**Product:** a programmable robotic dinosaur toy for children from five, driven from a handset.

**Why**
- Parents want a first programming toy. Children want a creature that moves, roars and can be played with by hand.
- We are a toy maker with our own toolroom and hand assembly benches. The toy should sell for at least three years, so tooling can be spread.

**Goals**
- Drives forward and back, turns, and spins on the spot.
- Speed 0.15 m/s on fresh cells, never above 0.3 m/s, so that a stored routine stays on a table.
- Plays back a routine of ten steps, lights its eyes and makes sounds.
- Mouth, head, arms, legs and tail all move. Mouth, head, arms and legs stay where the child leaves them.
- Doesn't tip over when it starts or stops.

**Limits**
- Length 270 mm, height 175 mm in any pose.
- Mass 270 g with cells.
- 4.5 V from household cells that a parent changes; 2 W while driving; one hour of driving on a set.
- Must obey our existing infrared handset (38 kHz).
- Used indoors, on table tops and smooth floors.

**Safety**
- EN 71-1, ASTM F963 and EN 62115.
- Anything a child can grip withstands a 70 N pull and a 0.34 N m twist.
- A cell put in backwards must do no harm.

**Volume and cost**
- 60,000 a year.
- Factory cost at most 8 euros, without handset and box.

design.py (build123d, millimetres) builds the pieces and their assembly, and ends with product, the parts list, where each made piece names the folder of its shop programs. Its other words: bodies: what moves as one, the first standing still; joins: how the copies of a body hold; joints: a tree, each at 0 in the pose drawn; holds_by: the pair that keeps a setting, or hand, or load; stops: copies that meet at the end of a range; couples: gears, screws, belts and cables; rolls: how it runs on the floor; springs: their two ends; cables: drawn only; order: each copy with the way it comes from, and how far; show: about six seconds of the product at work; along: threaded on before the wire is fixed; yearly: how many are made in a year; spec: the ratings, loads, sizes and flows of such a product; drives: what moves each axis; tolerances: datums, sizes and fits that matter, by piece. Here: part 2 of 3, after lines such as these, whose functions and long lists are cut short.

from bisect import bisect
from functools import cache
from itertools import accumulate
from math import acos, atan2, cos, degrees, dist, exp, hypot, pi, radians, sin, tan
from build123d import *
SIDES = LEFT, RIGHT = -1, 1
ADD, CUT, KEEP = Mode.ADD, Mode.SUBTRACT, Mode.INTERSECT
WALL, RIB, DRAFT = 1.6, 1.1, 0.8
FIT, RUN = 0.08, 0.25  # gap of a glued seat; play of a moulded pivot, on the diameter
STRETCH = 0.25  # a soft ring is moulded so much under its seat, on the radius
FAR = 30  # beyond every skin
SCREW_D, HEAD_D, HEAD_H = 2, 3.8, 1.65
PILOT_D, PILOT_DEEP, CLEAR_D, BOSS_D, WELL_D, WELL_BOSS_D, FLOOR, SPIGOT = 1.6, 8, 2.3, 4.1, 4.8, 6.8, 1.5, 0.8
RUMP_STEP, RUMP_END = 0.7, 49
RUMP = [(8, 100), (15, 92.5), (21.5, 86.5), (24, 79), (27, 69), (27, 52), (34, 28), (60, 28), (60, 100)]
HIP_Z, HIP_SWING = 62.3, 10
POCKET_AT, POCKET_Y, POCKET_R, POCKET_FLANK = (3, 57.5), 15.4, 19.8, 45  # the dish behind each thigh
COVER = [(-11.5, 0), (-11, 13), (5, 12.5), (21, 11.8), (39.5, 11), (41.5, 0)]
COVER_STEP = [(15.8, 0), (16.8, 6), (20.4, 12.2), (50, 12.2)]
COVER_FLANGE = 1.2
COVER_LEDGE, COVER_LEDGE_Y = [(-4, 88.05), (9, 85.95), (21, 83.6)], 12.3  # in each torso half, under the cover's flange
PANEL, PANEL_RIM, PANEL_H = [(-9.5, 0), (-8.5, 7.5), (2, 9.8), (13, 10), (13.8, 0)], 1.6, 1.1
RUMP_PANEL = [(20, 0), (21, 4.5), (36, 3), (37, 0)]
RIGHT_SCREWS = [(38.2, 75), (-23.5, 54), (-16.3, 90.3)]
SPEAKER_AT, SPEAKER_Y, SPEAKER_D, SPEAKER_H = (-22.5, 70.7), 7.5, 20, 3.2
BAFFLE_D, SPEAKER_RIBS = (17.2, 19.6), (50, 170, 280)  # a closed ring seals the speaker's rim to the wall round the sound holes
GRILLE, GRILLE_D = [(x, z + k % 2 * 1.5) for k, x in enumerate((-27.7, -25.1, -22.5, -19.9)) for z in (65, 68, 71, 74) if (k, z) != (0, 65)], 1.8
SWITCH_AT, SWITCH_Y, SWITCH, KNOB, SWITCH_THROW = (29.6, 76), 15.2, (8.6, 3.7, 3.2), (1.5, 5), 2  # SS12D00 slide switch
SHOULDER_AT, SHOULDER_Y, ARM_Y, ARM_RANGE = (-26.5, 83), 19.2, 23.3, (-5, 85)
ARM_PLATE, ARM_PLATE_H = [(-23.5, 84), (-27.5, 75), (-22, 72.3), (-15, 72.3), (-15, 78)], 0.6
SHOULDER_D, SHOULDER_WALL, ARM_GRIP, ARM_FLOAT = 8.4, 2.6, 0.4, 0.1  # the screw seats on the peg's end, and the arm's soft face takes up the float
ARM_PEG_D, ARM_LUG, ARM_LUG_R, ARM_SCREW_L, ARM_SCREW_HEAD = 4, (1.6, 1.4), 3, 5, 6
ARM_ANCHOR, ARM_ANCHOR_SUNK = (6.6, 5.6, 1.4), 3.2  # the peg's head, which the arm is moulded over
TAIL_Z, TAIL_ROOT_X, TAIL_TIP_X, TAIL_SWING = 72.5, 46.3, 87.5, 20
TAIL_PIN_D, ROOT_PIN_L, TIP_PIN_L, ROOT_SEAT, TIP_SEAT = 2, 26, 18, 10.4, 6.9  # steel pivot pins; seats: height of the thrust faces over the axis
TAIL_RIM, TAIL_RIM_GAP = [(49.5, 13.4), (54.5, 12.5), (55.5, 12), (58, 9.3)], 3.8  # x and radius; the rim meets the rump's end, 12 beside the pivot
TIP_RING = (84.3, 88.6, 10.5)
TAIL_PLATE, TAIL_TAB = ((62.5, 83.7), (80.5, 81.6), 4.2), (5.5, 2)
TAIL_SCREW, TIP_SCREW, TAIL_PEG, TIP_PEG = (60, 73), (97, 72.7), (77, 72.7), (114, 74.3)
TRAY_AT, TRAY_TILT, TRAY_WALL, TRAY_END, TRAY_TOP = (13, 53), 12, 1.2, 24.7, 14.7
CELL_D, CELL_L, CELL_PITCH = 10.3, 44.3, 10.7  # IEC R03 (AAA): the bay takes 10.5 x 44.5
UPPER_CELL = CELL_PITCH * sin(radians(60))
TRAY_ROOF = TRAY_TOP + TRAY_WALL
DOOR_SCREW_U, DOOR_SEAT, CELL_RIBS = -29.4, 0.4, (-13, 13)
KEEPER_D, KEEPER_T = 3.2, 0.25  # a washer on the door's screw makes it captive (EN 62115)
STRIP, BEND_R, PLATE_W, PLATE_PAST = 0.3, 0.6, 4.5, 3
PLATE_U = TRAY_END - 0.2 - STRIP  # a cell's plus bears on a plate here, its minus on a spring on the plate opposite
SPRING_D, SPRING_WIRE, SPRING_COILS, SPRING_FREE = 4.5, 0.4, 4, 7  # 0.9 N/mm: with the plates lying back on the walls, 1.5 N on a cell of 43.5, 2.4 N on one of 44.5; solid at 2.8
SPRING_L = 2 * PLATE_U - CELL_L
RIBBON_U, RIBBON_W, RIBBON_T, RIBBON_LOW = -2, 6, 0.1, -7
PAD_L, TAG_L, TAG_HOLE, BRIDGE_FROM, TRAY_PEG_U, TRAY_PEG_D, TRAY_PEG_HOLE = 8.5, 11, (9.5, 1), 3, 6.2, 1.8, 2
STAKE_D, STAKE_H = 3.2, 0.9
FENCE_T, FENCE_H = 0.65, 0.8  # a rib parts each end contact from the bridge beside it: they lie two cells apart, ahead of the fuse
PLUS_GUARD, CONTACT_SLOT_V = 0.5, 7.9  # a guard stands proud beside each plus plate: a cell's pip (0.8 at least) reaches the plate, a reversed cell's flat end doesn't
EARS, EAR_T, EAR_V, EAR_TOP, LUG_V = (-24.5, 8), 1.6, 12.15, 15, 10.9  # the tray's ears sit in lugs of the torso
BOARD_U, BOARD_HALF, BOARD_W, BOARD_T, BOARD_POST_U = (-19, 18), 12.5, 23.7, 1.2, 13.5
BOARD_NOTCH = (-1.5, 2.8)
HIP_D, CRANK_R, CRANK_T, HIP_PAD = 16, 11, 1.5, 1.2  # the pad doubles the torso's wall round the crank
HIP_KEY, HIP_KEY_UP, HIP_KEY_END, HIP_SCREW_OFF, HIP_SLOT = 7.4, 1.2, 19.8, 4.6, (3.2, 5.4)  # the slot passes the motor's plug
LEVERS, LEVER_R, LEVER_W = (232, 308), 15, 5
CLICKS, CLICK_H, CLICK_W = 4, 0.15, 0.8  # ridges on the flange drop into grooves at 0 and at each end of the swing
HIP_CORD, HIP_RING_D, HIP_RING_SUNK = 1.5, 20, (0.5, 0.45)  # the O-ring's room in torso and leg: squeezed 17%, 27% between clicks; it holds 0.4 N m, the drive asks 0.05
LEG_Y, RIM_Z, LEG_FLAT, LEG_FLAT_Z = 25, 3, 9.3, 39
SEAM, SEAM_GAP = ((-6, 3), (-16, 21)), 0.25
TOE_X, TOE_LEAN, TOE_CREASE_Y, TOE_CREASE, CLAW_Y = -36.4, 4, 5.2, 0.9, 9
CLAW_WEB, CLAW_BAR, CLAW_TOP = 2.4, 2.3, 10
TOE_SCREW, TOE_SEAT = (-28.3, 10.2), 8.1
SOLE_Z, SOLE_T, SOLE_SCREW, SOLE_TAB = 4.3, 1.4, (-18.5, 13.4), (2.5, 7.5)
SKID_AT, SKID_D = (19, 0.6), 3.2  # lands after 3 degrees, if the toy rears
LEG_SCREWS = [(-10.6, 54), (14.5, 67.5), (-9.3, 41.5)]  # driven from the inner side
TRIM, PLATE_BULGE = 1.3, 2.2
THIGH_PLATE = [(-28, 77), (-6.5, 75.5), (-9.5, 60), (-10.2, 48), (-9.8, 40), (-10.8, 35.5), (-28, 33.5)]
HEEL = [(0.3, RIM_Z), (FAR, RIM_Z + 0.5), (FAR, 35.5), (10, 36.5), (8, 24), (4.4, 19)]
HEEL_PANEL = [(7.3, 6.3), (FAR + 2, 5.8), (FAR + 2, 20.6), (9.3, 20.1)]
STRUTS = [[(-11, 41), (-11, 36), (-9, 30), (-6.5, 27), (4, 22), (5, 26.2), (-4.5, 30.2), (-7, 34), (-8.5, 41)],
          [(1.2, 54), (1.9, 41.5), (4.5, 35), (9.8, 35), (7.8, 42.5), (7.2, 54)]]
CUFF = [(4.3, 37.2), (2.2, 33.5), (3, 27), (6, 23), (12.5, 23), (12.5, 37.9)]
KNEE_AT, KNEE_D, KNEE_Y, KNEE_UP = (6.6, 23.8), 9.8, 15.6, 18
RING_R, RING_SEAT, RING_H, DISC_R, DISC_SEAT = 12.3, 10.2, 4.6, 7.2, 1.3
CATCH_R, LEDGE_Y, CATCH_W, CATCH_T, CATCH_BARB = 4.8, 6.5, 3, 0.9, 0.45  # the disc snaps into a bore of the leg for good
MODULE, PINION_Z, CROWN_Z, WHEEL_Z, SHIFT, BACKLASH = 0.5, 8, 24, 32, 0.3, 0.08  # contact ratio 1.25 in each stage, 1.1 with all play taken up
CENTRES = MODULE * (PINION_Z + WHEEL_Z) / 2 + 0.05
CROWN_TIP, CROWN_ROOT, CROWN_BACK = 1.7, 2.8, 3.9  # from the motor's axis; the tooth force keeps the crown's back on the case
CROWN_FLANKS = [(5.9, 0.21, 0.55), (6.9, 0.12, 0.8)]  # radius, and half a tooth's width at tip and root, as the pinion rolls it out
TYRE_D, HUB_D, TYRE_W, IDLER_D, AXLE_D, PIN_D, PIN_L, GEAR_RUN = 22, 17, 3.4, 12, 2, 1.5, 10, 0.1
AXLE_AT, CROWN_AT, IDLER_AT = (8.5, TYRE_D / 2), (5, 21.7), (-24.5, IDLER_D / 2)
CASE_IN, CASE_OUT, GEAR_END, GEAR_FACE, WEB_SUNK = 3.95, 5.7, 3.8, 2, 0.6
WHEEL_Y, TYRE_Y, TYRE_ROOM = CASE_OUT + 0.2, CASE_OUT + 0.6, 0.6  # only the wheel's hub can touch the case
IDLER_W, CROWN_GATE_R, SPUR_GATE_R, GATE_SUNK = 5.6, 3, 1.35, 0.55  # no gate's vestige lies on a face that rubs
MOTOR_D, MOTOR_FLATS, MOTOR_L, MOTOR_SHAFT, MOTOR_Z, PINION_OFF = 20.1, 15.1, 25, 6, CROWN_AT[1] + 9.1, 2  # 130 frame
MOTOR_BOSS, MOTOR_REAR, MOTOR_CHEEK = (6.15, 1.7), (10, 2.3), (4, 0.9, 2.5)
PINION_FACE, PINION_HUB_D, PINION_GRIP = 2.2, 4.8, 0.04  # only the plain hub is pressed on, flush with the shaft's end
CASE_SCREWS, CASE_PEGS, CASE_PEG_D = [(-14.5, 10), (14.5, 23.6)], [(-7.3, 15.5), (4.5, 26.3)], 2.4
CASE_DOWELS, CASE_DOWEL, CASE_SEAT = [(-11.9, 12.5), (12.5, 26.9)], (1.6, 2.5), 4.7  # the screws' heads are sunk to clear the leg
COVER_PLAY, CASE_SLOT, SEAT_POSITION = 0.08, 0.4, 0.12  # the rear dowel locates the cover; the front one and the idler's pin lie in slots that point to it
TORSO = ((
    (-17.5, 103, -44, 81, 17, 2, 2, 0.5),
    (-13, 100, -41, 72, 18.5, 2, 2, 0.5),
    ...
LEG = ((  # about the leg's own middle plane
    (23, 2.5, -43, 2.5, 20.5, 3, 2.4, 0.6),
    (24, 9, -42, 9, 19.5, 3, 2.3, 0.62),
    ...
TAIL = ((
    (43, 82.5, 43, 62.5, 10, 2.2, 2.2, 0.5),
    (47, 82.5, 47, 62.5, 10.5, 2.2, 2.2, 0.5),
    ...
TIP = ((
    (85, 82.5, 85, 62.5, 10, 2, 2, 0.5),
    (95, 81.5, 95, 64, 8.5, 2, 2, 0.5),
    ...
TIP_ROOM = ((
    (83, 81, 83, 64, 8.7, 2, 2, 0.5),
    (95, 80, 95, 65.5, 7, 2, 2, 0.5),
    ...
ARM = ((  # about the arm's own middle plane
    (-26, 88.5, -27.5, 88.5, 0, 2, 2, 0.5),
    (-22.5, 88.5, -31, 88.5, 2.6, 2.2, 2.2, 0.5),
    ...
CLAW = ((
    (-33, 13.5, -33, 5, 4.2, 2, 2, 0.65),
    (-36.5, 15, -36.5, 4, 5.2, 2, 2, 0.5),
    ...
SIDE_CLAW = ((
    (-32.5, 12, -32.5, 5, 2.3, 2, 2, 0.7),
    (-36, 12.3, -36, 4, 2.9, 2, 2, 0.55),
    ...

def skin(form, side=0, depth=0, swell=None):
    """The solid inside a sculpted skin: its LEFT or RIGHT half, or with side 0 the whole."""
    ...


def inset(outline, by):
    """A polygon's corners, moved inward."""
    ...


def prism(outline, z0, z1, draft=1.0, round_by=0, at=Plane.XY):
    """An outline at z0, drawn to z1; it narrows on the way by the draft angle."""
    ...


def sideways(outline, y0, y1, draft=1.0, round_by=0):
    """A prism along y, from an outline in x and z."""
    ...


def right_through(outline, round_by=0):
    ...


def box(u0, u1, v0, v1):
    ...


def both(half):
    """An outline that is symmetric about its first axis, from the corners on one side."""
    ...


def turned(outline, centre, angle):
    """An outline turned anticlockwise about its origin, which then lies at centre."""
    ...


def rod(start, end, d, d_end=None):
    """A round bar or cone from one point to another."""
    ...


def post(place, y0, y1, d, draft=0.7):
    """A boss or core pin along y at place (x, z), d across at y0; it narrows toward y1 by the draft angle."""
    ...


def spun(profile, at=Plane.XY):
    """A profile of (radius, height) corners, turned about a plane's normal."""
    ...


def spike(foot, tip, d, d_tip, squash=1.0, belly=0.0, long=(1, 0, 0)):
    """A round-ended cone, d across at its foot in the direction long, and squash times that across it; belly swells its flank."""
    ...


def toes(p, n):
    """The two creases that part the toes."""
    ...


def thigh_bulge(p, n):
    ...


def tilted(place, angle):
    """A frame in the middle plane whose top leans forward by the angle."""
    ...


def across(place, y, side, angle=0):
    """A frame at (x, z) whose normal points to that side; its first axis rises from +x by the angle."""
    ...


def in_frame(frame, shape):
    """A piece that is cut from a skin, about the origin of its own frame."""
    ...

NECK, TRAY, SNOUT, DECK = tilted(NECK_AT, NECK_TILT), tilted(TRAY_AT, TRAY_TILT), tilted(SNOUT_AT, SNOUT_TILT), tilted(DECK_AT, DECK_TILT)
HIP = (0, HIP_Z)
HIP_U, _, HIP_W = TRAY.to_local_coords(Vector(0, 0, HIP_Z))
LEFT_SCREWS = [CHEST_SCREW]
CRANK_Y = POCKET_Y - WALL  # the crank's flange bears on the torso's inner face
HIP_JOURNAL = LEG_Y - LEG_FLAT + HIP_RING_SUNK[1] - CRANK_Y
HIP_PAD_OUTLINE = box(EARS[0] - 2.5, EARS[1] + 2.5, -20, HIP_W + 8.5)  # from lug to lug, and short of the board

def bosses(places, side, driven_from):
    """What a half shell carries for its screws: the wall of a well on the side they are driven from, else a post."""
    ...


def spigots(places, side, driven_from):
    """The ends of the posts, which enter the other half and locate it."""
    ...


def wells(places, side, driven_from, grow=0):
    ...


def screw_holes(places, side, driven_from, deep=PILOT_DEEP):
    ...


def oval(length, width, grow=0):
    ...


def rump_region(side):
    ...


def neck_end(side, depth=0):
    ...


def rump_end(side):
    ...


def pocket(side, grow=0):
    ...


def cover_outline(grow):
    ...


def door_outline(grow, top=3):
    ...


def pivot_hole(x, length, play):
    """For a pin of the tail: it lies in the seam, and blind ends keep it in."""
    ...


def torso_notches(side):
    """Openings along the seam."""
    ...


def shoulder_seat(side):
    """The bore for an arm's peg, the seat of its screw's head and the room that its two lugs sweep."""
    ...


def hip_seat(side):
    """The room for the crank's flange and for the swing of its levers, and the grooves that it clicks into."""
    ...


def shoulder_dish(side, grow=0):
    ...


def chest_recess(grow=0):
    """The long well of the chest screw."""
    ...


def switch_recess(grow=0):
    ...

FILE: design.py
def torso_ribs(side):
    """Everything that stands on the inside of a torso half."""
    y = lambda v: side * v
    lug = lambda u, half: turned([(u - half - 1.8, 8.5), (u - half - 0.07, 8.5), (u - half, EAR_TOP + 0.15), (u + half, EAR_TOP + 0.15), (u + half + 0.07, 8.5), (u + half + 1.8, 8.5),
                                  (u + half + 1.8, EAR_TOP + 1.9), (u - half - 1.8, EAR_TOP + 1.9)], TRAY_AT, TRAY_TILT)
    ribs = [pocket(side, WALL), shoulder_dish(side, WALL), post(SHOULDER_AT, y(SHOULDER_Y - SHOULDER_WALL), y(FAR), SHOULDER_D + 0.6, -DRAFT)]
    ribs += bosses(LEFT_SCREWS, side, LEFT) + bosses(RIGHT_SCREWS, side, RIGHT)
    ribs += [sideways(lug(u, EAR_T / 2 + 0.13), y(LUG_V), y(FAR), -DRAFT) for u in EARS]  # hold the tray
    ribs += [sideways([*COVER_LEDGE, *((x, z - RIB) for x, z in reversed(COVER_LEDGE))], y(COVER_LEDGE_Y), y(FAR), -DRAFT)]  # carries a hand that presses on the back
    ribs += [sideways(turned(HIP_PAD_OUTLINE, TRAY_AT, TRAY_TILT), y(CRANK_Y - HIP_PAD), y(CRANK_Y + 0.5), -DRAFT) & post(POCKET_AT, y(10), y(FAR), 2 * POCKET_R + 1, 0)]
    ribs += [sideways(box(TAIL_ROOT_X - 3, RUMP_END + 2, *sorted((TAIL_Z + s * ROOT_SEAT, TAIL_Z + s * (ROOT_SEAT + h)))), 0, y(FAR), -DRAFT) for s, h in ((1, 6), (-1, 4))]  # tail bearings
    if side == RIGHT:
        ribs += [post(SPEAKER_AT, SPEAKER_Y, FAR, BAFFLE_D[1], -0.6) - post(SPEAKER_AT, SPEAKER_Y - 1, FAR, BAFFLE_D[0], 0.6)]
        for angle in SPEAKER_RIBS:  # centre the speaker on the ring
            ribs += [sideways(turned(box(SPEAKER_D / 2 + r, SPEAKER_D / 2 + 1.4, -RIB / 2, RIB / 2), SPEAKER_AT, angle), y0, FAR, -0.6) for r, y0 in ((-0.7, SPEAKER_Y), (0.15, SPEAKER_Y - 2.5))]
        ribs += [sideways(turned(oval(*SWITCH[:2], 1.3), SWITCH_AT, 0), SWITCH_Y - 2, FAR, -DRAFT), switch_recess(WALL)]
    return ribs + [chest_recess(1)] * (side == LEFT)


@cache
def torso_half(side):
    with BuildPart() as rump:
        add(skin(TORSO, side, -RUMP_STEP))
        add(rump_region(side), mode=KEEP)
    with BuildPart() as room:
        add(skin(TORSO, side, WALL))
        add(neck_end(side, WALL), mode=CUT)
        for rib in torso_ribs(side):
            add(rib, mode=CUT)
    with BuildPart() as shell:
        add(skin(TORSO, side))
        add(rump.part)
        add(post(SHOULDER_AT, side * 10, side * SHOULDER_Y, SHOULDER_D + 0.3))
        add(shoulder_dish(side), mode=CUT)
        add([neck_end(side), rump_end(side)], mode=CUT)
        add(room.part, mode=CUT)
        add(pocket(side), mode=CUT)
        for notch in torso_notches(side):
            add(notch, mode=CUT)
        for seat in hip_seat(side):
            add(seat, mode=CUT)
        add([post(HIP, side * 10, side * FAR, HIP_D + RUN, 0), post(HIP, side * (POCKET_Y - HIP_RING_SUNK[0]), side * FAR, HIP_RING_D, 0)], mode=CUT)
        add(shoulder_seat(side), mode=CUT)
        add(chest_recess() if side == LEFT else wells(RIGHT_SCREWS, side, RIGHT), mode=CUT)
        add(spigots(LEFT_SCREWS, side, LEFT) + spigots(RIGHT_SCREWS, side, RIGHT))
        add(screw_holes(LEFT_SCREWS, side, LEFT) + screw_holes(RIGHT_SCREWS, side, RIGHT), mode=CUT)
        if side == RIGHT:  # sound holes and the switch
            add([post(p, SPEAKER_Y + 1, FAR, GRILLE_D, 0) for p in GRILLE], mode=CUT)
            add([switch_recess(), sideways(turned(oval(*SWITCH[:2], FIT), SWITCH_AT, 0), SWITCH_Y, SWITCH_Y - 3, 0)], mode=CUT)
            add(sideways(turned(oval(KNOB[0] + SWITCH_THROW, KNOB[0], 0.25), SWITCH_AT, 0), SWITCH_Y - 1, SWITCH_Y + 3, 0), mode=CUT)
    return shell.part


def make_torso_left():
    return torso_half(LEFT)


def make_torso_right():
    return torso_half(RIGHT)


def panel_outline(outline, grow):
    return prism(inset(both(outline), -grow), 80, 110, 0, 3)


def make_back_cover():
    with BuildPart() as rump:
        add(skin(TORSO, 0, -RUMP_STEP))
        add(prism(both(COVER_STEP), 76, 110, 0), mode=KEEP)
        add(cover_outline(0), mode=KEEP)
    with BuildPart() as rim:
        add(skin(TORSO, 0, -PANEL_H))
        add(panel_outline(PANEL, 0), mode=KEEP)
        add(panel_outline(PANEL, -PANEL_RIM), mode=CUT)
    with BuildPart() as rear_rim:
        add(skin(TORSO, 0, -RUMP_STEP - 0.6))
        add(panel_outline(RUMP_PANEL, 0), mode=KEEP)
        add(prism(inset(both(RUMP_PANEL), 1.2), 80, 110, 0, 2), mode=CUT)
    with BuildPart() as flange:  # lies under the torso's edges
        add(skin(TORSO, 0, WALL + 0.12))
        add(prism(both([(-6, 14), (5, 13.8), (21, 13.1), (33, 12.6)]), 79, 110, 0, 1), mode=KEEP)
    with BuildPart() as cover:
        add(skin(TORSO))
        add(cover_outline(0), mode=KEEP)
        add([rump.part, rim.part, rear_rim.part, flange.part])
        add(skin(TORSO, 0, WALL + COVER_FLANGE), mode=CUT)
        add(skin(TORSO, 0, WALL) & prism(inset(both(COVER), 2), 70, 110, 0, 2), mode=CUT)
    return cover.part


def make_back_panel():
    with BuildPart() as panel:
        add(skin(TORSO, 0, -PANEL_H - 0.25))
        add(panel_outline(PANEL, -PANEL_RIM - FIT), mode=KEEP)
        add(skin(TORSO, 0, -FIT), mode=CUT)
    return panel.part


# ---------------------------------------------------------------- battery bay
def bay(grow=0):
    """The room for the cells: upright round the lower two, narrowing to the roof."""
    side = CELL_PITCH + grow
    sections = [(-20, side + 0.35, 0.3), (1.5, side, 0), (TRAY_TOP + grow, side - 2.5, -0.2)]
    return TRAY * Solid.make_loft([Wire.make_polygon([(u, v, w) for u, v in box(-TRAY_END - grow - e, TRAY_END + grow + e, -v, v)]) for w, v, e in sections], ruled=True)


def peg_places():
    """The pegs that the contacts are staked on, as (u, v): a bridge and an end contact at each end."""
    return [(s * (TRAY_PEG_U - TRAY_END + 0.2), s * v) for s in (1, -1) for v in (CELL_PITCH / 4, -CELL_PITCH / 2)]


def hook_notch(grow=0):
    return prism(box(TRAY_END - 1, TRAY_END + 3, -3.4 - grow, 3.4 + grow), -12, grow - 0.6, DRAFT)


def fence(end):
    """Between the two contacts at the tray's front (-1) or rear (1) end: on the roof, across the slot, and down the wall. At the front it is the upper cell's plus guard."""
    v = end * CELL_PITCH / 4
    strip = lambda u: box(*sorted((end * u, end * (TRAY_END + 0.4))), v - FENCE_T / 2, v + FENCE_T / 2)
    return [prism(strip(TRAY_END - PAD_L), TRAY_TOP, TRAY_ROOF + FENCE_H, DRAFT), prism(strip(PLATE_U - PLUS_GUARD * (end < 0)), TRAY_TOP, UPPER_CELL - PLATE_PAST, 0.5)]


def plus_guard(side):
    """A lower cell's guard: a step in the bay's rear corner."""
    step = box(PLATE_U - PLUS_GUARD, TRAY_END + TRAY_WALL, *sorted((side * CONTACT_SLOT_V, side * (CELL_PITCH + TRAY_WALL))))
    return TRAY * prism(step, TRAY_TOP, -PLATE_PAST, 0.5) & bay(TRAY_WALL / 2)


def stake(staked):
    """A peg on the roof: as moulded, or with its end melted down to a head of the same volume."""
    r, head = TRAY_PEG_D / 2, STAKE_D / 2
    if staked:
        return [(0, -0.5), (r, -0.5), (r, STRIP), (head, STRIP), (head - 0.6, STRIP + STAKE_H), (0, STRIP + STAKE_H)]
    top = STRIP + STAKE_H * (head ** 2 - 0.6 * head + 0.12) / r ** 2
    return [(0, -0.5), (r, -0.5), (r, top - 0.3), (r - 0.2, top + 0.07), (0, top + 0.07)]


def make_battery_tray(staked=True):
    up = lambda u, v, w0, w1, d0, d1=None: TRAY * rod((u, v, w0), (u, v, w1), d0, d1)
    gusset = lambda u, s: TRAY * Solid.make_loft([Wire.make_polygon([(u + a, s * b, w) for a, b in box(-t, t, v, CELL_PITCH + 0.3 if w < 5 else 9)])
                                                  for w, v, t in ((2.3, CELL_PITCH - 0.45, 0.52), (TRAY_TOP + 0.1, 3.1, 0.68))], ruled=True)
    with BuildPart() as tray:
        add(bay(TRAY_WALL))
        add(up(DOOR_SCREW_U, 0, DOOR_SEAT, 7.4, BOSS_D + 0.2, BOSS_D))
        add(TRAY * prism(box(DOOR_SCREW_U, -TRAY_END - 0.5, -0.7, 0.7), DOOR_SEAT, 6.9, DRAFT))
        add([TRAY * prism(box(u - EAR_T / 2, u + EAR_T / 2, -EAR_V, EAR_V), EAR_TOP, -20, -0.6) for u in EARS])
        add(bay(), mode=CUT)
        add([gusset(u, s) for u in CELL_RIBS for s in (LEFT, RIGHT)])
        add([plus_guard(s) for s in SIDES])
        add(skin(TORSO, 0, WALL + FIT), mode=KEEP)
        add(TRAY * hook_notch(), mode=CUT)
        add([TRAY * prism(box(*sorted((s * (TRAY_END - 0.2), s * (TRAY_END - 1.7))), -CONTACT_SLOT_V, CONTACT_SLOT_V), TRAY_TOP - 0.3, TRAY_ROOF + 1, 0) for s in (-1, 1)], mode=CUT)  # the contacts hang through these
        add([TRAY * rib for end in (-1, 1) for rib in fence(end)])
        add([up(u, 0, TRAY_ROOF - 0.5, BOARD_W, BOSS_D + 0.25, BOSS_D) for u in (HIP_U, BOARD_POST_U)])
        add(TRAY * prism(box(HIP_U, BOARD_POST_U, -0.55, 0.55), TRAY_ROOF - 0.5, TRAY_ROOF + 3.5, DRAFT))  # a spine braces the board's posts
        add([up(u, 0, BOARD_W + 1, TRAY_ROOF, PILOT_D + 0.05, PILOT_D - 0.1) for u in (HIP_U, BOARD_POST_U)] + [up(DOOR_SCREW_U, 0, DOOR_SEAT - 1, 6.2, PILOT_D + 0.05, PILOT_D - 0.08)], mode=CUT)
        add([TRAY * spun(stake(staked), Plane((u, v, TRAY_ROOF))) for u, v in peg_places()])
    return in_frame(TRAY, tray.part)


def make_battery_door():
    u, seat, keeper, sunk = DOOR_SCREW_U, DOOR_SEAT, KEEPER_D / 2 + 0.15, DOOR_SEAT - KEEPER_T - 0.1
    hook = TRAY * prism(box(20, 26.7, -3, 3), -15, 5, 0, 1)  # reaches under the torso's wall
    with BuildPart() as door:
        add(skin(TORSO))
        add(skin(TORSO, 0, -RUMP_STEP) & right_through(RUMP))
        add(door_outline(0), mode=KEEP)
        add(skin(TORSO, 0, WALL) - hook, mode=CUT)
        add(skin(TORSO, 0, WALL + 0.15) & hook)
        add(skin(TORSO, 0, WALL + 1.35), mode=CUT)
        add(skin(TORSO, 0, WALL / 2) & TRAY * rod((u, 0, seat), (u, 0, -15), WELL_BOSS_D - 0.4, WELL_BOSS_D))
        add([skin(TORSO, 0, WALL / 2) & TRAY * prism(box(r - 0.5, r + 0.5, -7.5, 7.5), -CELL_D / 2 - 0.1, -22, -DRAFT) for r in CELL_RIBS])  # keep the cells up
        add(TRAY * spun([(0, 1), (keeper, 1), (keeper, sunk), (CLEAR_D / 2, sunk), (CLEAR_D / 2, seat - FLOOR), (2.15, seat - FLOOR), (2.35, -15), (0, -15)], Plane((u, 0, 0))), mode=CUT)
    return in_frame(TRAY, door.part)


def contact_plate(cell_w, v, pad=PAD_L):
    """A strip that lies on the tray's roof and hangs down its end wall, whose inner face is at x = 0, past a cell's axis."""
    low, bend = cell_w - PLATE_PAST, BEND_R + STRIP
    with BuildPart() as plate:
        with BuildSketch(Plane.XZ.offset(-v)) as section:
            Polygon((0, low), (STRIP, low), (STRIP, TRAY_ROOF), (pad, TRAY_ROOF), (pad, TRAY_ROOF + STRIP), (0, TRAY_ROOF + STRIP), align=None)
            fillet(section.vertices().sort_by_distance((STRIP, TRAY_ROOF, 0))[0], BEND_R)
            fillet(section.vertices().sort_by_distance((0, TRAY_ROOF + STRIP, 0))[0], bend)
        extrude(amount=PLATE_W / 2, both=True)
    return plate.part


def make_bridge_contact():
    plates = [contact_plate(UPPER_CELL, 0), contact_plate(0, CELL_PITCH / 2)]
    with BuildPart() as bridge:
        add(plates)
        with Locations((PAD_L, CELL_PITCH / 4, TRAY_ROOF)):
            Box(PAD_L - BRIDGE_FROM, CELL_PITCH / 2, STRIP, align=(Align.MAX, Align.CENTER, Align.MIN))
        with Locations((TRAY_PEG_U, CELL_PITCH / 4, TRAY_ROOF)):
            Cylinder(TRAY_PEG_HOLE / 2, 1, mode=CUT)
    return bridge.part


def make_end_contact():
    plate = contact_plate(0, 0, TAG_L)
    with BuildPart() as contact:
        add(plate)
        with Locations((TRAY_PEG_U, 0, TRAY_ROOF)):
            Cylinder(TRAY_PEG_HOLE / 2, 1, mode=CUT)
        with Locations((TAG_HOLE[0], 0, TRAY_ROOF)):  # the lead is soldered here
            Cylinder(TAG_HOLE[1] / 2, 1, mode=CUT)
    return contact.part


def make_cell_spring():
    with BuildPart() as spring:
        Cylinder(SPRING_D / 2, SPRING_L, align=(Align.CENTER, Align.CENTER, Align.MIN))
        Hole(SPRING_D / 2 - SPRING_WIRE)
    return spring.part


def make_pull_ribbon():
    """Glued to the bay's left wall, it runs over the upper cell, down the right wall and back under the cells: a pull on its tail rolls all three out."""
    half = [(CELL_PITCH + 0.13, RIBBON_LOW), (CELL_PITCH, 1.5), (CELL_PITCH - 1.5, UPPER_CELL), (3, TRAY_TOP - 0.05)]
    line = [*((-v, w) for v, w in half), *half[::-1], (-CELL_PITCH / 2, RIBBON_LOW)]
    inner = inset([(line[0][0], RIBBON_LOW - 1), *line, (line[-1][0] - 1, RIBBON_LOW)], RIBBON_T)[1:-1]
    with BuildPart() as ribbon:
        with BuildSketch(Plane.YZ):
            Polygon(*inner, *line[::-1], align=None)
        extrude(amount=RIBBON_W / 2, both=True)
    return ribbon.part


def make_main_board():
    with BuildPart() as board:
        with BuildSketch():
            with Locations((sum(BOARD_U) / 2, 0)):
                RectangleRounded(BOARD_U[1] - BOARD_U[0], 2 * BOARD_HALF, 1.5)
            with Locations((HIP_U, 0), (BOARD_POST_U, 0)):
                Circle(1.1, mode=CUT)
            with Locations(*[(BOARD_NOTCH[0], s * BOARD_HALF) for s in (LEFT, RIGHT)]):  # the leads come up through these
                Circle(BOARD_NOTCH[1], mode=CUT)
        extrude(amount=BOARD_T)
    return board.part


# ---------------------------------------------------------------- hips
def click(play=0):
    """A low ridge along x, across the flange's face at z = 0."""
    half, high = CLICK_W / 2 + play, CLICK_H + play
    return prism([(-half, -0.3), (half, -0.3), (half, 0), (0, high), (-half, 0)], HIP_D / 2 - 0.5, CRANK_R - 0.2 + 8 * play, 0, 0, Plane.YZ)


def hip_key(end, play=0):
    """The crank's end, along z: the journal between two flats, which lie off its axis so that it fits one way only. Key and socket have the same draft."""
    start, draft = HIP_JOURNAL - 0.5, 0.6
    taper = rod((0, 0, start), (0, 0, end), HIP_D - 0.05 + play, HIP_D - 0.05 + play - 2 * (end - start) * tan(radians(draft)))
    return taper & prism(turned(oval(HIP_KEY + play, 2 * HIP_D), (HIP_KEY_UP, 0), 0), start, end, draft)


def hip_slot(z0, z1):
    return prism(turned(oval(*HIP_SLOT[::-1]), (HIP_KEY_UP, 0), 0), z0, z1, 0, 0.6)

def make_hip_crank():
    """The axis is z, pointing outward from the flange's face; x points up, and the two levers that end the swing point down."""
    journal, end = HIP_JOURNAL, HIP_KEY_END - CRANK_Y
    with BuildPart() as crank:
        with BuildSketch():
            Circle(CRANK_R)
        extrude(amount=-CRANK_T)
        with BuildSketch():
            for angle in LEVERS:
                Rectangle(LEVER_R, LEVER_W, angle - 90, align=(Align.MIN, Align.CENTER))
        extrude(amount=-HIP_PAD)
        add(rod((0, 0, 0), (0, 0, journal), HIP_D))
        chamfer(crank.faces().sort_by(Axis.Z)[-1].edges(), 0.3)
        add(hip_key(end))
        chamfer(crank.faces().sort_by(Axis.Z)[-1].edges(), 0.3)
        with PolarLocations(0, CLICKS):
            add(click())
        add(rod((0, 0, -CRANK_T), (0, 0, journal - FLOOR), HIP_D - 3, HIP_D - 3.2), mode=CUT)
        add(hip_slot(-2, end + 1), mode=CUT)
        with Locations(*[(HIP_KEY_UP, s * HIP_SCREW_OFF, 0) for s in SIDES]):
            add([rod((0, 0, -2), (0, 0, end - FLOOR), HEAD_D + 0.5, HEAD_D + 0.35), rod((0, 0, 0), (0, 0, end + 1), CLEAR_D)], mode=CUT)
    return crank.part


# ---------------------------------------------------------------- arms
def finger(knuckles, d):
    """A finger through its knuckles, ending in a small claw."""
    joints = [Pos(*p) * Solid.make_sphere(d / 2 + 0.02) for p in knuckles[1:-1]]
    return [*(rod(p, q, d) for p, q in zip(knuckles[:-2], knuckles[1:-1])), *joints, spike(knuckles[-2], knuckles[-1], d, 1.3, long=(0, 1, 0))]


@cache
def make_arm_left():
    inner, anchor = ARM_Y - SHOULDER_Y, make_arm_peg()
    with BuildPart() as plate:
        add(skin(ARM, 0, -ARM_PLATE_H))
        add(right_through(ARM_PLATE), mode=KEEP)
    with BuildPart() as arm:
        add(skin(ARM))
        add(plate.part)
        for y, reach in ((-1.6, 0), (1.5, -0.9)):
            add(finger([(-45.5, y * 0.8, 68.4), (-49.6 + reach, y, 67.9), (-51.3 + reach, y, 63.8 - reach)], 2.7))
        add(spike((-44, 1.2, 67.5), (-45.8, 1.6, 64), 2.4, 1.3))
        add(post(SHOULDER_AT, 0, inner + ARM_GRIP, SHOULDER_D + 0.3, 2))  # its soft face rubs on the torso and holds the pose
        add(across(SHOULDER_AT, inner + SHOULDER_WALL, LEFT) * (anchor + rod((0, 0, 0), (0, 0, SHOULDER_WALL + ARM_ANCHOR_SUNK + 1), PILOT_D + 0.5)), mode=CUT)
    return arm.part


def make_arm_right():
    return mirror(make_arm_left(), about=Plane.XZ)


def make_arm_peg():
    """It points outward along z from the end that its screw bears on. Two lugs along x end the arm's swing, and run on as ribs to the head inside the arm.."""
    head = SHOULDER_WALL + ARM_ANCHOR_SUNK
    with BuildPart() as peg:
        with BuildSketch():
            Circle(ARM_PEG_D / 2)
        extrude(amount=head)
        chamfer(peg.faces().sort_by(Axis.Z)[0].edges(), 0.3)
        with BuildSketch(Plane.XY.offset(SHOULDER_WALL - ARM_LUG[1])):
            Rectangle(2 * ARM_LUG_R, ARM_LUG[0])
        extrude(amount=ARM_LUG[1] + ARM_ANCHOR_SUNK)
        with BuildSketch(Plane.XY.offset(head)):
            RectangleRounded(*ARM_ANCHOR[:2], 1.5)
        extrude(amount=ARM_ANCHOR[2])
        add(rod((0, 0, 0), (0, 0, head + 0.5), PILOT_D + 0.05, PILOT_D - 0.05), mode=CUT)
    return peg.part


# ---------------------------------------------------------------- tail
TAIL_PIVOTS = [(TAIL_ROOT_X, ROOT_SEAT), (TAIL_TIP_X, TIP_SEAT)]


def tail_ends():
    """The middle segment's ends fall back toward the sides, so that it can swing."""
    return prism(both([(TAIL_ROOT_X - 2.8, 0), (TAIL_ROOT_X - 0.5, 14), (TAIL_TIP_X - 0.3, 14), (TAIL_TIP_X + 2.7, 0)]), 55, 90, 0)


def tail_plate(side, grow, low, high, tab=False):
    """The oval frame on the middle segment, or the narrow tab ahead of it."""
    (x0, z0), (x1, z1), half = TAIL_PLATE
    middle, slope = ((x0 + x1) / 2, (z0 + z1) / 2), degrees(atan2(z1 - z0, x1 - x0))
    roof = sideways(turned(box(-20, 15, low, high), middle, slope), 0, side * 6, 3)
    if tab:
        return prism(box((x0 - x1) / 2 - TAIL_TAB[0], (x0 - x1) / 2 + 1.2, -TAIL_TAB[1], TAIL_TAB[1]), -5, 5, 0, 1, tilted(middle, slope)) & roof
    return prism(oval(x1 - x0, 2 * half, grow), -5, 5, 0, half + grow - 0.6, tilted(middle, slope)) & roof


def tail_rim(side):
    """The flared rim behind the rump. Its face falls back toward the sides, and ends the swing at its outer edge."""
    swing, y = radians(TAIL_SWING), TAIL_RIM[1][1]
    back = (RUMP_END - 0.2 - TAIL_ROOT_X + y * sin(swing)) / cos(swing) - TAIL_RIM_GAP + 0.02
    ring = spun([(0, TAIL_RIM[0][0]), *((r, x) for x, r in TAIL_RIM), (0, TAIL_RIM[-1][0])], Plane((0, 0, TAIL_Z), (0, -side, 0), (1, 0, 0)))
    return ring & prism(both([(TAIL_ROOT_X + TAIL_RIM_GAP, 0), (TAIL_ROOT_X + TAIL_RIM_GAP + back * 15 / y, 15), (70, 15)]), 55, 90, 0)


def tail_notches(side):
    return [tail_plate(side, -1.5, 0.3, 4), pivot_hole(TAIL_ROOT_X, ROOT_PIN_L, -0.04), pivot_hole(TAIL_TIP_X, TIP_PIN_L, -0.04)]  # the halves clamp both pins


def peg(place, side):
    """A second location beside a screw: a post on the left half, whose pin enters the post on the right half."""
    return post(place, 0, side * FAR, BOSS_D - 0.5, -DRAFT), post(place, -0.5, 2, 1.6 if side == LEFT else 1.75, 0)


@cache
def tail_half(side):
    stud, pin = peg(TAIL_PEG, side)
    with BuildPart() as room:
        add(skin(TAIL, side, WALL))
        add([*bosses([TAIL_SCREW], side, RIGHT), stud], mode=CUT)
        add([sideways(box(x - 4, x + 3.2, *sorted((TAIL_Z + s * (seat - 3.3), TAIL_Z + s * 14))), 0, side * FAR, -DRAFT) for x, seat in TAIL_PIVOTS for s in (-1, 1)], mode=CUT)
    with BuildPart() as shell:
        add(skin(TAIL, side))
        for trim in (tail_plate(side, 0, -3.5, 1.2), tail_plate(side, 0, -2.5, 1.1, tab=True), tail_rim(side)):
            add(trim)
        split(bisect_by=Plane.XZ, keep=Keep.TOP if side == LEFT else Keep.BOTTOM)
        add(room.part, mode=CUT)
        add(tail_ends(), mode=KEEP)
        add(tail_notches(side), mode=CUT)
        if side == RIGHT:
            add([*wells([TAIL_SCREW], side, RIGHT), pin], mode=CUT)
        else:
            add([*spigots([TAIL_SCREW], side, RIGHT), pin & post(TAIL_PEG, -1, 1.6, 3, 0)])
        add(screw_holes([TAIL_SCREW], side, RIGHT), mode=CUT)
    return shell.part


def make_tail_left():
    return tail_half(LEFT)


def make_tail_right():
    return tail_half(RIGHT)


def tip_mouth(side):
    return sideways(box(70, TIP_RING[0], 55, 90), -side, side * FAR, -DRAFT)


@cache
def tip_half(side):
    stud, pin = peg(TIP_PEG, side)
    x0, x1, r = TIP_RING
    with BuildPart() as room:
        add(skin(TIP_ROOM, side))
        add([*bosses([TIP_SCREW], side, RIGHT), stud], mode=CUT)
        add([sideways(box(80, TAIL_TIP_X + 3, *sorted((TAIL_Z + s * TIP_SEAT, TAIL_Z + s * 12))), 0, side * FAR, -DRAFT) for s in (-1, 1)], mode=CUT)  # bearings
    with BuildPart() as ring:
        with BuildSketch(Plane.XZ) as section:
            Polygon((x0 - 1, TAIL_Z), (x0 - 1, TAIL_Z + r - 0.9), (x0 + 0.6, TAIL_Z + r), (x1 - 1, TAIL_Z + r), (x1 + 0.8, TAIL_Z + r - 1.6), (x1 + 0.8, TAIL_Z), align=None)
            fillet(section.vertices().group_by(Axis.Y)[-1], 1.5)
        revolve(axis=Axis((0, 0, TAIL_Z), (1, 0, 0)), revolution_arc=-side * 180)
    with BuildPart() as shell:
        add(skin(TIP, side))
        add(ring.part)
        add(tip_mouth(side), mode=CUT)
        add(room.part, mode=CUT)
        add(pivot_hole(TAIL_TIP_X, TIP_PIN_L, RUN), mode=CUT)
        if side == RIGHT:
            add([*wells([TIP_SCREW], side, RIGHT), pin], mode=CUT)
        else:
            add([*spigots([TIP_SCREW], side, RIGHT), pin & post(TIP_PEG, -1, 1.6, 3, 0)])
        add(screw_holes([TIP_SCREW], side, RIGHT, 7), mode=CUT)
    return shell.part


def make_tail_tip_left():
    return tip_half(LEFT)


def make_tail_tip_right():
    return tip_half(RIGHT)


# ---------------------------------------------------------------- legs: the left one is drawn, its outer side toward -y
def seam_line(z, shift=0):
    (x0, z0), (x1, z1) = SEAM
    return x0 + (x1 - x0) * (z - z0) / (z1 - z0) + shift, z


def leg_region(side):
    """The leg ends at its rim and at the slanted seam of the forefoot."""
    return sideways([seam_line(RIM_Z), (40, RIM_Z), (40, 90), (-FAR, 90), (-FAR, 30), seam_line(28)], -side * 0.5, side * FAR, DRAFT)


def leg_flat(grow=0):
    """The flat on the inner side, which lies against the torso."""
    y = LEG_FLAT - grow
    return prism([(y, 90), (y, LEG_FLAT_Z - grow / 3), (y + 4, LEG_FLAT_Z - 9 - grow / 3), (y + 8, LEG_FLAT_Z - 9), (y + 8, 90)], -FAR, FAR, 0, 0, Plane.YZ)


def ring_seat(grow=0):
    return post(HIP, -RING_SEAT + grow, -FAR, 2 * (RING_R + 0.15 + grow), -DRAFT)


def hip_socket():
    """The frame of the left crank, seen from its leg."""
    return across(HIP, LEG_Y - CRANK_Y, LEFT, 90)


HIP_SCREWS = [(s * HIP_SCREW_OFF, HIP_Z + HIP_KEY_UP) for s in (-1, 1)]
SOCKET_Y = LEG_Y - HIP_KEY_END


def leg_ribs(side):
    """Everything that stands on the inside of a leg shell."""
    y, x, top = lambda v: side * v, CROWN_AT[0], MOTOR_Z + MOTOR_L
    ribs = bosses(LEG_SCREWS, side, RIGHT) + [post(p, y(CASE_OUT + 0.1), y(FAR), CASE_PEG_D + 2, -DRAFT) for p in CASE_PEGS[:1 + (side == RIGHT)]]
    can = rod((x, 0, 45), (x, 0, top), MOTOR_D + 0.3) & prism(box(-FAR, FAR, -MOTOR_FLATS / 2 - 0.1, MOTOR_FLATS / 2 + 0.1), 45, top, 0)
    ribs += [sideways(box(x - 3, x + 3, 36, 36 + RIB), y(MOTOR_FLATS / 2 + 0.1), y(FAR), -DRAFT), sideways(box(x - 12, x + 12, 48, 48 + RIB), y(3), y(FAR), -DRAFT) - can]  # cradle the motor
    ribs += [sideways(box(x + 5.6, x + 6.9, top + 0.2, top + 5), y(3), y(FAR), -DRAFT)]  # keeps it from rising
    if side == LEFT:
        return ribs + [ring_seat(WALL), post(HIP, -LEDGE_Y, -FAR, 2 * (CATCH_R + 1.2), -DRAFT)]
    socket = sideways(turned(oval(2 * HIP_D, HIP_KEY + 2.5), (0, HIP_Z + HIP_KEY_UP), 0), SOCKET_Y - FLOOR, FAR, -DRAFT) & post(HIP, SOCKET_Y - FLOOR, FAR, HIP_D + 2.6, -DRAFT)
    backing = post(HIP, LEG_FLAT - WALL - HIP_RING_SUNK[1], FAR, HIP_RING_D + 2.6, -DRAFT) & right_through(box(-FAR, FAR, top + 0.5, 90))  # of the O-ring's seat, above the motor
    return ribs + [leg_flat(WALL), backing, socket, *(post(p, 0.1, FAR, BOSS_D, -0.5) for p in HIP_SCREWS)]


def tyre_room():
    """Thins the heel's wall where the tyre, grown by its stretch, comes nearest."""
    r, y = TYRE_D / 2 + STRETCH + TYRE_ROOM, TYRE_Y + TYRE_W + TYRE_ROOM
    return across(AXLE_AT, 0, LEFT) * spun([(0, 1), (r + 0.2, 1), (r, y - 1.3), (r - 0.35, y - 0.4), (r - 1.3, y), (0, y)])


def tab_window(side):
    return sideways(box(SOLE_TAB[0] - 0.15, SOLE_TAB[1] + 0.15, SOLE_Z - 0.1, SOLE_Z + SOLE_T + 0.1), side * 15, side * FAR, 0)


@cache
def leg_shell(side):
    with BuildPart() as room:
        add(skin(LEG, side, WALL))
        for rib in leg_ribs(side):
            add(rib, mode=CUT)
    with BuildPart() as shell:
        add(skin(LEG, side))
        if side == LEFT:
            add(post(HIP, -4, -RING_SEAT, 2 * RING_R - 0.3))
        add(ring_seat() if side == LEFT else leg_flat(), mode=CUT)
        add(room.part, mode=CUT)
        add(leg_region(side), mode=KEEP)
        add([post(p, side * CASE_OUT, side * (CASE_OUT + 2.6), CASE_PEG_D + 0.15, 0) for p in CASE_PEGS[:1 + (side == RIGHT)]] + [tab_window(side)], mode=CUT)
        if side == LEFT:
            add(spigots(LEG_SCREWS, side, RIGHT))
            add(post(HIP, -5, -FAR, 2 * CATCH_R, 0), mode=CUT)
            add(tyre_room(), mode=CUT)
        else:
            add(wells(LEG_SCREWS, side, RIGHT), mode=CUT)
            add(post(HIP, LEG_FLAT - HIP_RING_SUNK[1], FAR, HIP_RING_D, 0), mode=CUT)
            add([hip_socket() * hip_key(HIP_KEY_END - CRANK_Y, 0.12), hip_socket() * hip_slot(0, 11), *(post(p, SOCKET_Y + 1, -1, PILOT_D + 0.05, 0.5) for p in HIP_SCREWS)], mode=CUT)
        add(screw_holes(LEG_SCREWS, side, RIGHT, 6.5), mode=CUT)
    return shell.part


def make_left_leg_outer():
    return leg_shell(LEFT)


def make_left_leg_inner():
    return leg_shell(RIGHT)


def make_right_leg_outer():
    return mirror(leg_shell(LEFT), about=Plane.XZ)


def make_right_leg_inner():
    return mirror(leg_shell(RIGHT), about=Plane.XZ)


def ring_room():
    return post(HIP, -5, -FAR, 2 * RING_R + 0.3, 0)


def plate_region():
    return right_through(THIGH_PLATE, 2.5)


@cache
def make_left_thigh_plate():
    with BuildPart() as plate:
        add(skin(LEG, 0, -TRIM, thigh_bulge))
        add(plate_region(), mode=KEEP)
        add(skin(LEG, 0, -FIT), mode=CUT)
        add(ring_room(), mode=CUT)
        add(prism([(5.5, 90), (6.3, 52), (9.3, 40), (9.6, 30), (20, 30), (20, 90)], -FAR, 0, -1.5, 0, Plane.YZ), mode=CUT)  # clears the belly
    return plate.part


def make_right_thigh_plate():
    return mirror(make_left_thigh_plate(), about=Plane.XZ)


@cache
def make_heel_guard():
    with BuildPart() as frame:
        add(skin(LEG, 0, -TRIM - 0.5))
        add(right_through(HEEL), mode=KEEP)
        add(right_through(HEEL_PANEL, 1.5), mode=CUT)
    with BuildPart() as guard:
        add(skin(LEG, 0, -TRIM + 0.2))
        add(right_through(HEEL), mode=KEEP)
        add(frame.part)
        add(skin(LEG, 0, -FIT), mode=CUT)
    return guard.part


@cache
def make_left_struts():
    with BuildPart() as cuff:
        add(skin(LEG, LEFT, -TRIM - 1.6))
        add(sideways(CUFF, -1, -FAR, 0, 2), mode=KEEP)
    with BuildPart() as guard:
        add(skin(LEG, 0, -TRIM - 0.5 - FIT))
        add(right_through(inset(HEEL, -FIT)), mode=KEEP)
    with BuildPart() as struts:
        add(skin(LEG, LEFT, -TRIM))
        add([sideways(s, -1, -FAR, 0, 1.5) for s in STRUTS], mode=KEEP)
        add(cuff.part)
        add(post(KNEE_AT, -8, -FAR, KNEE_D + 0.2) & spun([(0, -9), (KNEE_D, -9), (KNEE_D / 2 - 0.5, 0), (0, 0.3)], across(KNEE_AT, -KNEE_Y, LEFT).rotated((-KNEE_UP, 0, 0))))
        add(skin(LEG, 0, -FIT), mode=CUT)
        add([guard.part, right_through(inset(THIGH_PLATE, -FIT), 2.5)], mode=CUT)
        add(ring_room(), mode=CUT)
    return struts.part


def make_right_struts():
    return mirror(make_left_struts(), about=Plane.XZ)


def make_hip_ring():
    with BuildPart() as ring:
        with BuildSketch(Plane.XZ) as section:
            Polygon((RING_R, 0), (RING_R - 0.1, RING_H), (RING_R - 2.7, RING_H), (DISC_R + 0.7, RING_H - 1.9), (DISC_R + FIT, RING_H - 1.9), (DISC_R + FIT, DISC_SEAT), (DISC_R - 1.5, DISC_SEAT), (DISC_R - 1.5, 0),
                    (DISC_R + 1.4, 0), (DISC_R + 1.5, 1.5), (RING_R - 2.3, RING_H - 1.4), (RING_R - 1.45, RING_H - 1.4), (RING_R - 1.35, 0), align=None)
            fillet(section.vertices().group_by(Axis.Y)[-1], 0.9)
        revolve(axis=Axis.Z)
    return ring.part


def make_hip_disc():
    r, tip, ledge = CATCH_R - 0.1, CATCH_R + CATCH_BARB, LEDGE_Y - RING_SEAT - DISC_SEAT
    with BuildPart() as disc:
        with BuildSketch(Plane.XZ) as section:
            with BuildLine():
                Polyline((0, 3.3), (0, 1.8), (DISC_R - 1.3, 1.4), (DISC_R - 1.2, 0), (DISC_R, 0), (DISC_R - 0.05, 2.1))
                RadiusArc((DISC_R - 0.05, 2.1), (DISC_R - 0.8, 2.85), -0.8)
                TangentArc((0, 3.3), (DISC_R - 0.8, 2.85), tangent=(1, 0))
            make_face()
        revolve(axis=Axis.Z)
        catch = [(r - CATCH_T - 0.1, 2), (r - CATCH_T, ledge - 2), (r - 0.25, ledge - 2), (tip, ledge - 0.4), (tip, ledge - 0.1), (r, ledge - 0.1), (r, 0), (tip + 0.05, 0), (tip + 0.1, 2)]
        add(spun(catch) & prism(oval(20, CATCH_W), 2.5, -10, 0.6))  # two catches with square ledges
    return disc.part


# ---------------------------------------------------------------- feet
def toe_face(z, shift=0):
    return TOE_X + shift + (z - RIM_Z) * tan(radians(TOE_LEAN)), z


def forefoot_region(inside=0):
    """From the flat that carries the claws back to the seam."""
    low = RIM_Z - 1 if inside else RIM_Z
    return right_through([toe_face(low, inside), seam_line(low, 1 if inside else -SEAM_GAP), seam_line(27, 1 if inside else -SEAM_GAP), toe_face(27, inside)])


def toe_well(grow=0):
    return post(TOE_SCREW, TOE_SEAT + FLOOR, FAR, WELL_D + grow, -DRAFT), post(TOE_SCREW, TOE_SEAT - 0.5, TOE_SEAT + FLOOR + 1, CLEAR_D, 0)


def claw_slots(play=0):
    return [prism(box(TOE_X - 2, TOE_X + 4, y - CLAW_WEB / 2 - play, y + CLAW_WEB / 2 + play), 2, CLAW_TOP + play, DRAFT) for y in (-CLAW_Y, 0, CLAW_Y)]


@cache
def make_left_forefoot():
    x, z = TOE_SCREW
    with BuildPart() as room:
        add(skin(LEG, 0, WALL + 0.2))
        add(forefoot_region(WALL), mode=KEEP)
        add([rod((SOLE_SCREW[0], s * SOLE_SCREW[1], SOLE_Z + SOLE_T), (SOLE_SCREW[0], s * SOLE_SCREW[1], 25), BOSS_D, BOSS_D + 0.5) for s in (LEFT, RIGHT)], mode=CUT)
        add(prism(box(x - 3.4, x + 3.4, TOE_SEAT + 0.05, FAR), z - 3.6, 25, -0.6), mode=CUT)  # round the side screw's well
    with BuildPart() as foot:
        add(skin(LEG, 0, 0, toes))
        add(forefoot_region(), mode=KEEP)
        add(room.part, mode=CUT)
        add(claw_slots(0.1), mode=CUT)
        add(toe_well(), mode=CUT)
        add([rod((SOLE_SCREW[0], s * SOLE_SCREW[1], SOLE_Z), (SOLE_SCREW[0], s * SOLE_SCREW[1], SOLE_Z + 7.2), PILOT_D + 0.05, PILOT_D - 0.1) for s in (LEFT, RIGHT)], mode=CUT)
    return foot.part


def make_right_forefoot():
    return mirror(make_left_forefoot(), about=Plane.XZ)


def make_claws():
    behind = lambda s0, s1, z0, z1, half: sideways([toe_face(z0, s0), toe_face(z0, s1), toe_face(z1, s1), toe_face(z1, s0)], -half, half, 0)
    top = SOLE_Z + SOLE_T + 0.05
    with BuildPart() as claws:
        add([skin(CLAW), *(Pos(0, s * CLAW_Y, 0) * skin(SIDE_CLAW) for s in (LEFT, RIGHT))])
        add(behind(-0.05, 10, -1, 20, FAR), mode=CUT)
        add([slot & behind(-1, WALL + 1, top, 20, FAR) for slot in claw_slots()])  # webs through the toe, and the bar that the sole traps
        add(behind(WALL + 0.1, WALL + 0.1 + CLAW_BAR, top, CLAW_TOP - 0.5, CLAW_Y + CLAW_WEB / 2 - 0.4))
        add(prism(box(-42, -38, -1.2, 1.2), 0, 7.5, 2, 1), mode=CUT)  # cores the big claw out from below
    return claws.part


@cache
def make_left_sole():
    z0, z1, y = SOLE_Z, SOLE_Z + SOLE_T, CASE_OUT + 0.15
    with BuildPart() as sole:
        add(skin(LEG, 0, WALL + 0.4))
        add(prism(box(toe_face(z1, WALL + 0.15)[0], 40, -FAR, FAR), z0, z1, 0), mode=KEEP)
        add(prism(box(*SOLE_TAB, -19.2, 19.2), z0, z1, 0, 0.8))
        add(spike((SKID_AT[0], 0, z0 + 0.3), (SKID_AT[0], 0, SKID_AT[1]), SKID_D, SKID_D - 0.8))
        add(prism(box(IDLER_AT[0] - 7.3, AXLE_AT[0] + 8.3, -y, y), 0, 9, 0, 0.6), mode=CUT)
        add(prism(box(AXLE_AT[0] - 10.5, AXLE_AT[0] + 10.5, -TYRE_Y - TYRE_W - 0.8, -y + 1), 0, 9, 0, 0.6), mode=CUT)
        with Locations(*[(SOLE_SCREW[0], s * SOLE_SCREW[1], z1) for s in (LEFT, RIGHT)]):
            Hole(CLEAR_D / 2)
    return sole.part


def make_right_sole():
    return mirror(make_left_sole(), about=Plane.XZ)


# ---------------------------------------------------------------- drives
def spur_place():
    """The spur gear lies ahead of the line from the axle to the crown gear, a centre distance from both."""
    half = dist(AXLE_AT, CROWN_AT) / 2
    return turned([(half, (CENTRES ** 2 - half ** 2) ** 0.5)], AXLE_AT, bearing(AXLE_AT, CROWN_AT))[0]


def bearing(start, end):
    return degrees(atan2(end[1] - start[1], end[0] - start[0]))


SPUR_AT = spur_place()
GEAR_BAYS = [(AXLE_AT, 8.65), (SPUR_AT, 8.65), (CROWN_AT, 7.4)]
KEEL = [(IDLER_AT[0] - 7, 3.4), (SPUR_AT[0], 3.4), (SPUR_AT[0], 17), (IDLER_AT[0] + 9, 13.4), (IDLER_AT[0] - 7, 12.6)]
KEEL_POCKET = ((-13.8, 6), 1.6)
TOWER = box(CROWN_AT[0] - 5, CROWN_AT[0] + 5, CROWN_AT[1], MOTOR_Z)


def case_room(side, grow=0):
    y = side * (CASE_IN + grow)
    rooms = [post(p, -side, y, 2 * (r + grow) + 0.15) for p, r in [*GEAR_BAYS, KEEL_POCKET]]
    rooms += [sideways(inset(box(CROWN_AT[0] - 3.4, CROWN_AT[0] + 3.4, CROWN_AT[1], MOTOR_Z - 1.3), -grow), -side, y, DRAFT)]
    return rooms + [sideways(inset([(IDLER_AT[0] - 9, 1), (IDLER_AT[0] + 6.6, 1), (IDLER_AT[0] + 6.6, 16), (IDLER_AT[0] - 9, 16)], -grow), -side, y, DRAFT)]


def motor_bore(grow=0):
    """The halves clamp the motor's boss."""
    return rod((CROWN_AT[0], 0, MOTOR_Z - 2), (CROWN_AT[0], 0, MOTOR_Z + 1), MOTOR_BOSS[0] - 0.05 + 2 * grow)


def motor_cheek(side):
    """A shelf with a cheek that lies on the motor's flat, and keeps it from turning."""
    (wide, thick, high), flat = MOTOR_CHEEK, MOTOR_FLATS / 2 + 0.05
    corners = [(0, -1.3), (flat + thick, -1.2), (flat + thick, high), (flat + 0.1, high), (flat, 0), (0, 0)]
    return prism([(side * v, MOTOR_Z + w) for v, w in corners], CROWN_AT[0] - wide, CROWN_AT[0], 0, 0, Plane.YZ)


def case_slot(place, steps):
    """A slot in the cover, from its height and half its width at each step."""
    with BuildPart() as slot:
        for height, r in steps:
            with BuildSketch(across(place, height, RIGHT, bearing(place, CASE_DOWELS[1]))):
                SlotCenterToCenter(CASE_SLOT, 2 * r)
        loft(ruled=True)
    return slot.part


@cache
def gear_case(side):
    y = lambda v: side * v
    with BuildPart() as case:
        add([post(p, 0, y(CASE_OUT), 2 * (r + 1.05) + 0.1) for p, r in GEAR_BAYS])
        add([sideways(KEEL, 0, y(CASE_OUT), DRAFT, 1.5), sideways(TOWER, 0, y(CASE_OUT), DRAFT)])
        add([post(p, 0, y(CASE_OUT), BOSS_D + 0.5) for p in CASE_SCREWS] + [post(CASE_DOWELS[1], 0, y(CASE_OUT), BOSS_D + 0.1)])
        add(motor_cheek(side))
        add(case_room(side), mode=CUT)
        add(motor_bore(), mode=CUT)
        add(post(IDLER_AT, y(CASE_OUT - 0.5), y(IDLER_W / 2 + 0.2), BOSS_D))
        add(across(CROWN_AT, y(CASE_IN), side) * spun([(CROWN_GATE_R + s * r, h) for s, r, h in ((-1, 1, -0.2), (1, 1, -0.2), (1, 0.8, GATE_SUNK), (-1, 0.8, GATE_SUNK))]), mode=CUT)
        add([post(p, y(CASE_OUT - 0.5), y(CASE_OUT + 2), CASE_PEG_D, 0) for p in CASE_PEGS])
        add(post(TOE_SCREW, y(CASE_OUT - 0.5), y(TOE_SEAT), BOSS_D + 0.15))
        add(post(TOE_SCREW, y(TOE_SEAT + 1), y(3), PILOT_D + 0.08, 0.6), mode=CUT)
        for place in (SPUR_AT, CROWN_AT, IDLER_AT):  # blind: the pins stand snug in the case, and a cone leads each into the cover
            r, cone, floor = ((PIN_D + COVER_PLAY) / 2, 0.3, PIN_L / 2 + 0.1) if side == RIGHT else (PIN_D / 2, 0.1, PIN_L / 2)
            mouth = IDLER_W / 2 + 0.2 if place == IDLER_AT else CASE_IN
            if side == RIGHT and place == IDLER_AT:
                add(case_slot(place, [(0, r + cone), (mouth, r + cone), (mouth + cone, r), (floor, r)]), mode=CUT)
            else:
                add(across(place, 0, side) * spun([(0, 0), (r + cone, 0), (r + cone, mouth), (r, mouth + cone), (r, floor), (0, floor)]), mode=CUT)
        r = (AXLE_D + GEAR_RUN) / 2
        add(across(AXLE_AT, 0, side) * spun([(0, 0), (r + 0.25, 0), (r + 0.25, CASE_IN), (r, CASE_IN + 0.3), (r, 8), (0, 8)]), mode=CUT)
        d, length = CASE_DOWEL
        if side == LEFT:  # the dowels enter the cover before the pins do
            add([across(p, 0, RIGHT) * spun([(0, -0.5), (d / 2, -0.5), (d / 2, length - 0.8), (d / 2 - 0.35, length), (0, length)]) for p in CASE_DOWELS])
        else:
            add([case_slot(CASE_DOWELS[0], [(h, (d + COVER_PLAY) / 2) for h in (-1, length + 0.5)]), post(CASE_DOWELS[1], -1, length + 0.5, d + COVER_PLAY, 0)], mode=CUT)
        add([post(p, -y(0.5), y(8), CLEAR_D + 0.1 if side == RIGHT else PILOT_D + 0.08, 0.6) for p in CASE_SCREWS], mode=CUT)
        if side == RIGHT:
            add([post(p, CASE_SEAT, FAR, BOSS_D + 0.6, -DRAFT) for p in CASE_SCREWS], mode=CUT)
    return case.part


def make_gear_case():
    return gear_case(LEFT)


def make_gear_case_cover():
    return gear_case(RIGHT)


def teeth(count, shift):
    """An involute outline, 20 degrees, with a tooth on +x; the backlash comes off the wheels."""
    pressure = radians(20)
    base, root, tip = MODULE * count / 2 * cos(pressure), MODULE * (count / 2 + shift - 1.2), MODULE * (count / 2 + shift + (1 if count == PINION_Z else 1.05))
    half = lambda r: (pi / 2 + 2 * shift * tan(pressure) - BACKLASH / MODULE * (count != PINION_Z)) / count + tan(pressure) - pressure - tan(a := acos(min(base / r, 1))) + a
    start = max(base, root)
    edges = []
    for k in range(count):
        at = lambda r, s, k=k: Vector(r * cos(2 * pi * k / count + s * half(r)), r * sin(2 * pi * k / count + s * half(r)))
        for s in (-1, 1):
            edges.append(Edge.make_three_point_arc(*(at(start + (tip - start) * f, s) for f in (0, 0.45, 1))))
            if root < base:
                edges.append(Edge.make_line(at(root, s), at(base, s)))
        edges += [Edge.make_line(at(tip, -1), at(tip, 1)), Edge.make_line(at(root, 1), at(root, -1, k + 1))]
    return Face(Wire(edges))


def toothed(count, z0, z1):
    return Pos(0, 0, z0) * Solid.extrude(teeth(count, SHIFT if count == PINION_Z else -SHIFT), (0, 0, z1 - z0))


def pin_bore():
    r = (PIN_D + GEAR_RUN) / 2
    return spun([(0, -5), (r + 0.03, -5), (r, 0), (r, GEAR_END - 0.25), (r + 0.2, GEAR_END), (r + 0.2, 5), (0, 5)])


def make_motor_pinion():
    """The bore is free under the teeth, which leads the shaft in, and tight in the hub."""
    end, free, tight = MOTOR_SHAFT - PINION_OFF, AXLE_D / 2 + 0.01, (AXLE_D - PINION_GRIP) / 2
    with BuildPart() as pinion:
        add([toothed(PINION_Z, 0, PINION_FACE), rod((0, 0, PINION_FACE), (0, 0, end), PINION_HUB_D)])
        add(spun([(0, 0), (free + 0.2, 0), (free, 0.3), (free, PINION_FACE - 0.3), (tight, PINION_FACE), (tight, end), (0, end)]), mode=CUT)
    return pinion.part


def make_crown_gear():
    flanks = [Wire.make_polygon([(r, -root, -CROWN_ROOT - 0.02), (r, root, -CROWN_ROOT - 0.02), (r, tip, -CROWN_TIP), (r, -tip, -CROWN_TIP)]) for r, tip, root in CROWN_FLANKS]
    with BuildPart() as crown:
        add([rod((0, 0, -CROWN_BACK), (0, 0, -CROWN_ROOT), 2 * CROWN_FLANKS[-1][0] + 0.2), toothed(PINION_Z, -CROWN_ROOT - 0.2, 1.25)])
        add(toothed(PINION_Z, 1, GEAR_END) & rod((0, 0, 0), (0, 0, 5), 3.6))  # the teeth run on as ribs of the hub
        with PolarLocations(0, CROWN_Z):
            add(Solid.make_loft(flanks, ruled=True))
        add(pin_bore(), mode=CUT)
    return crown.part
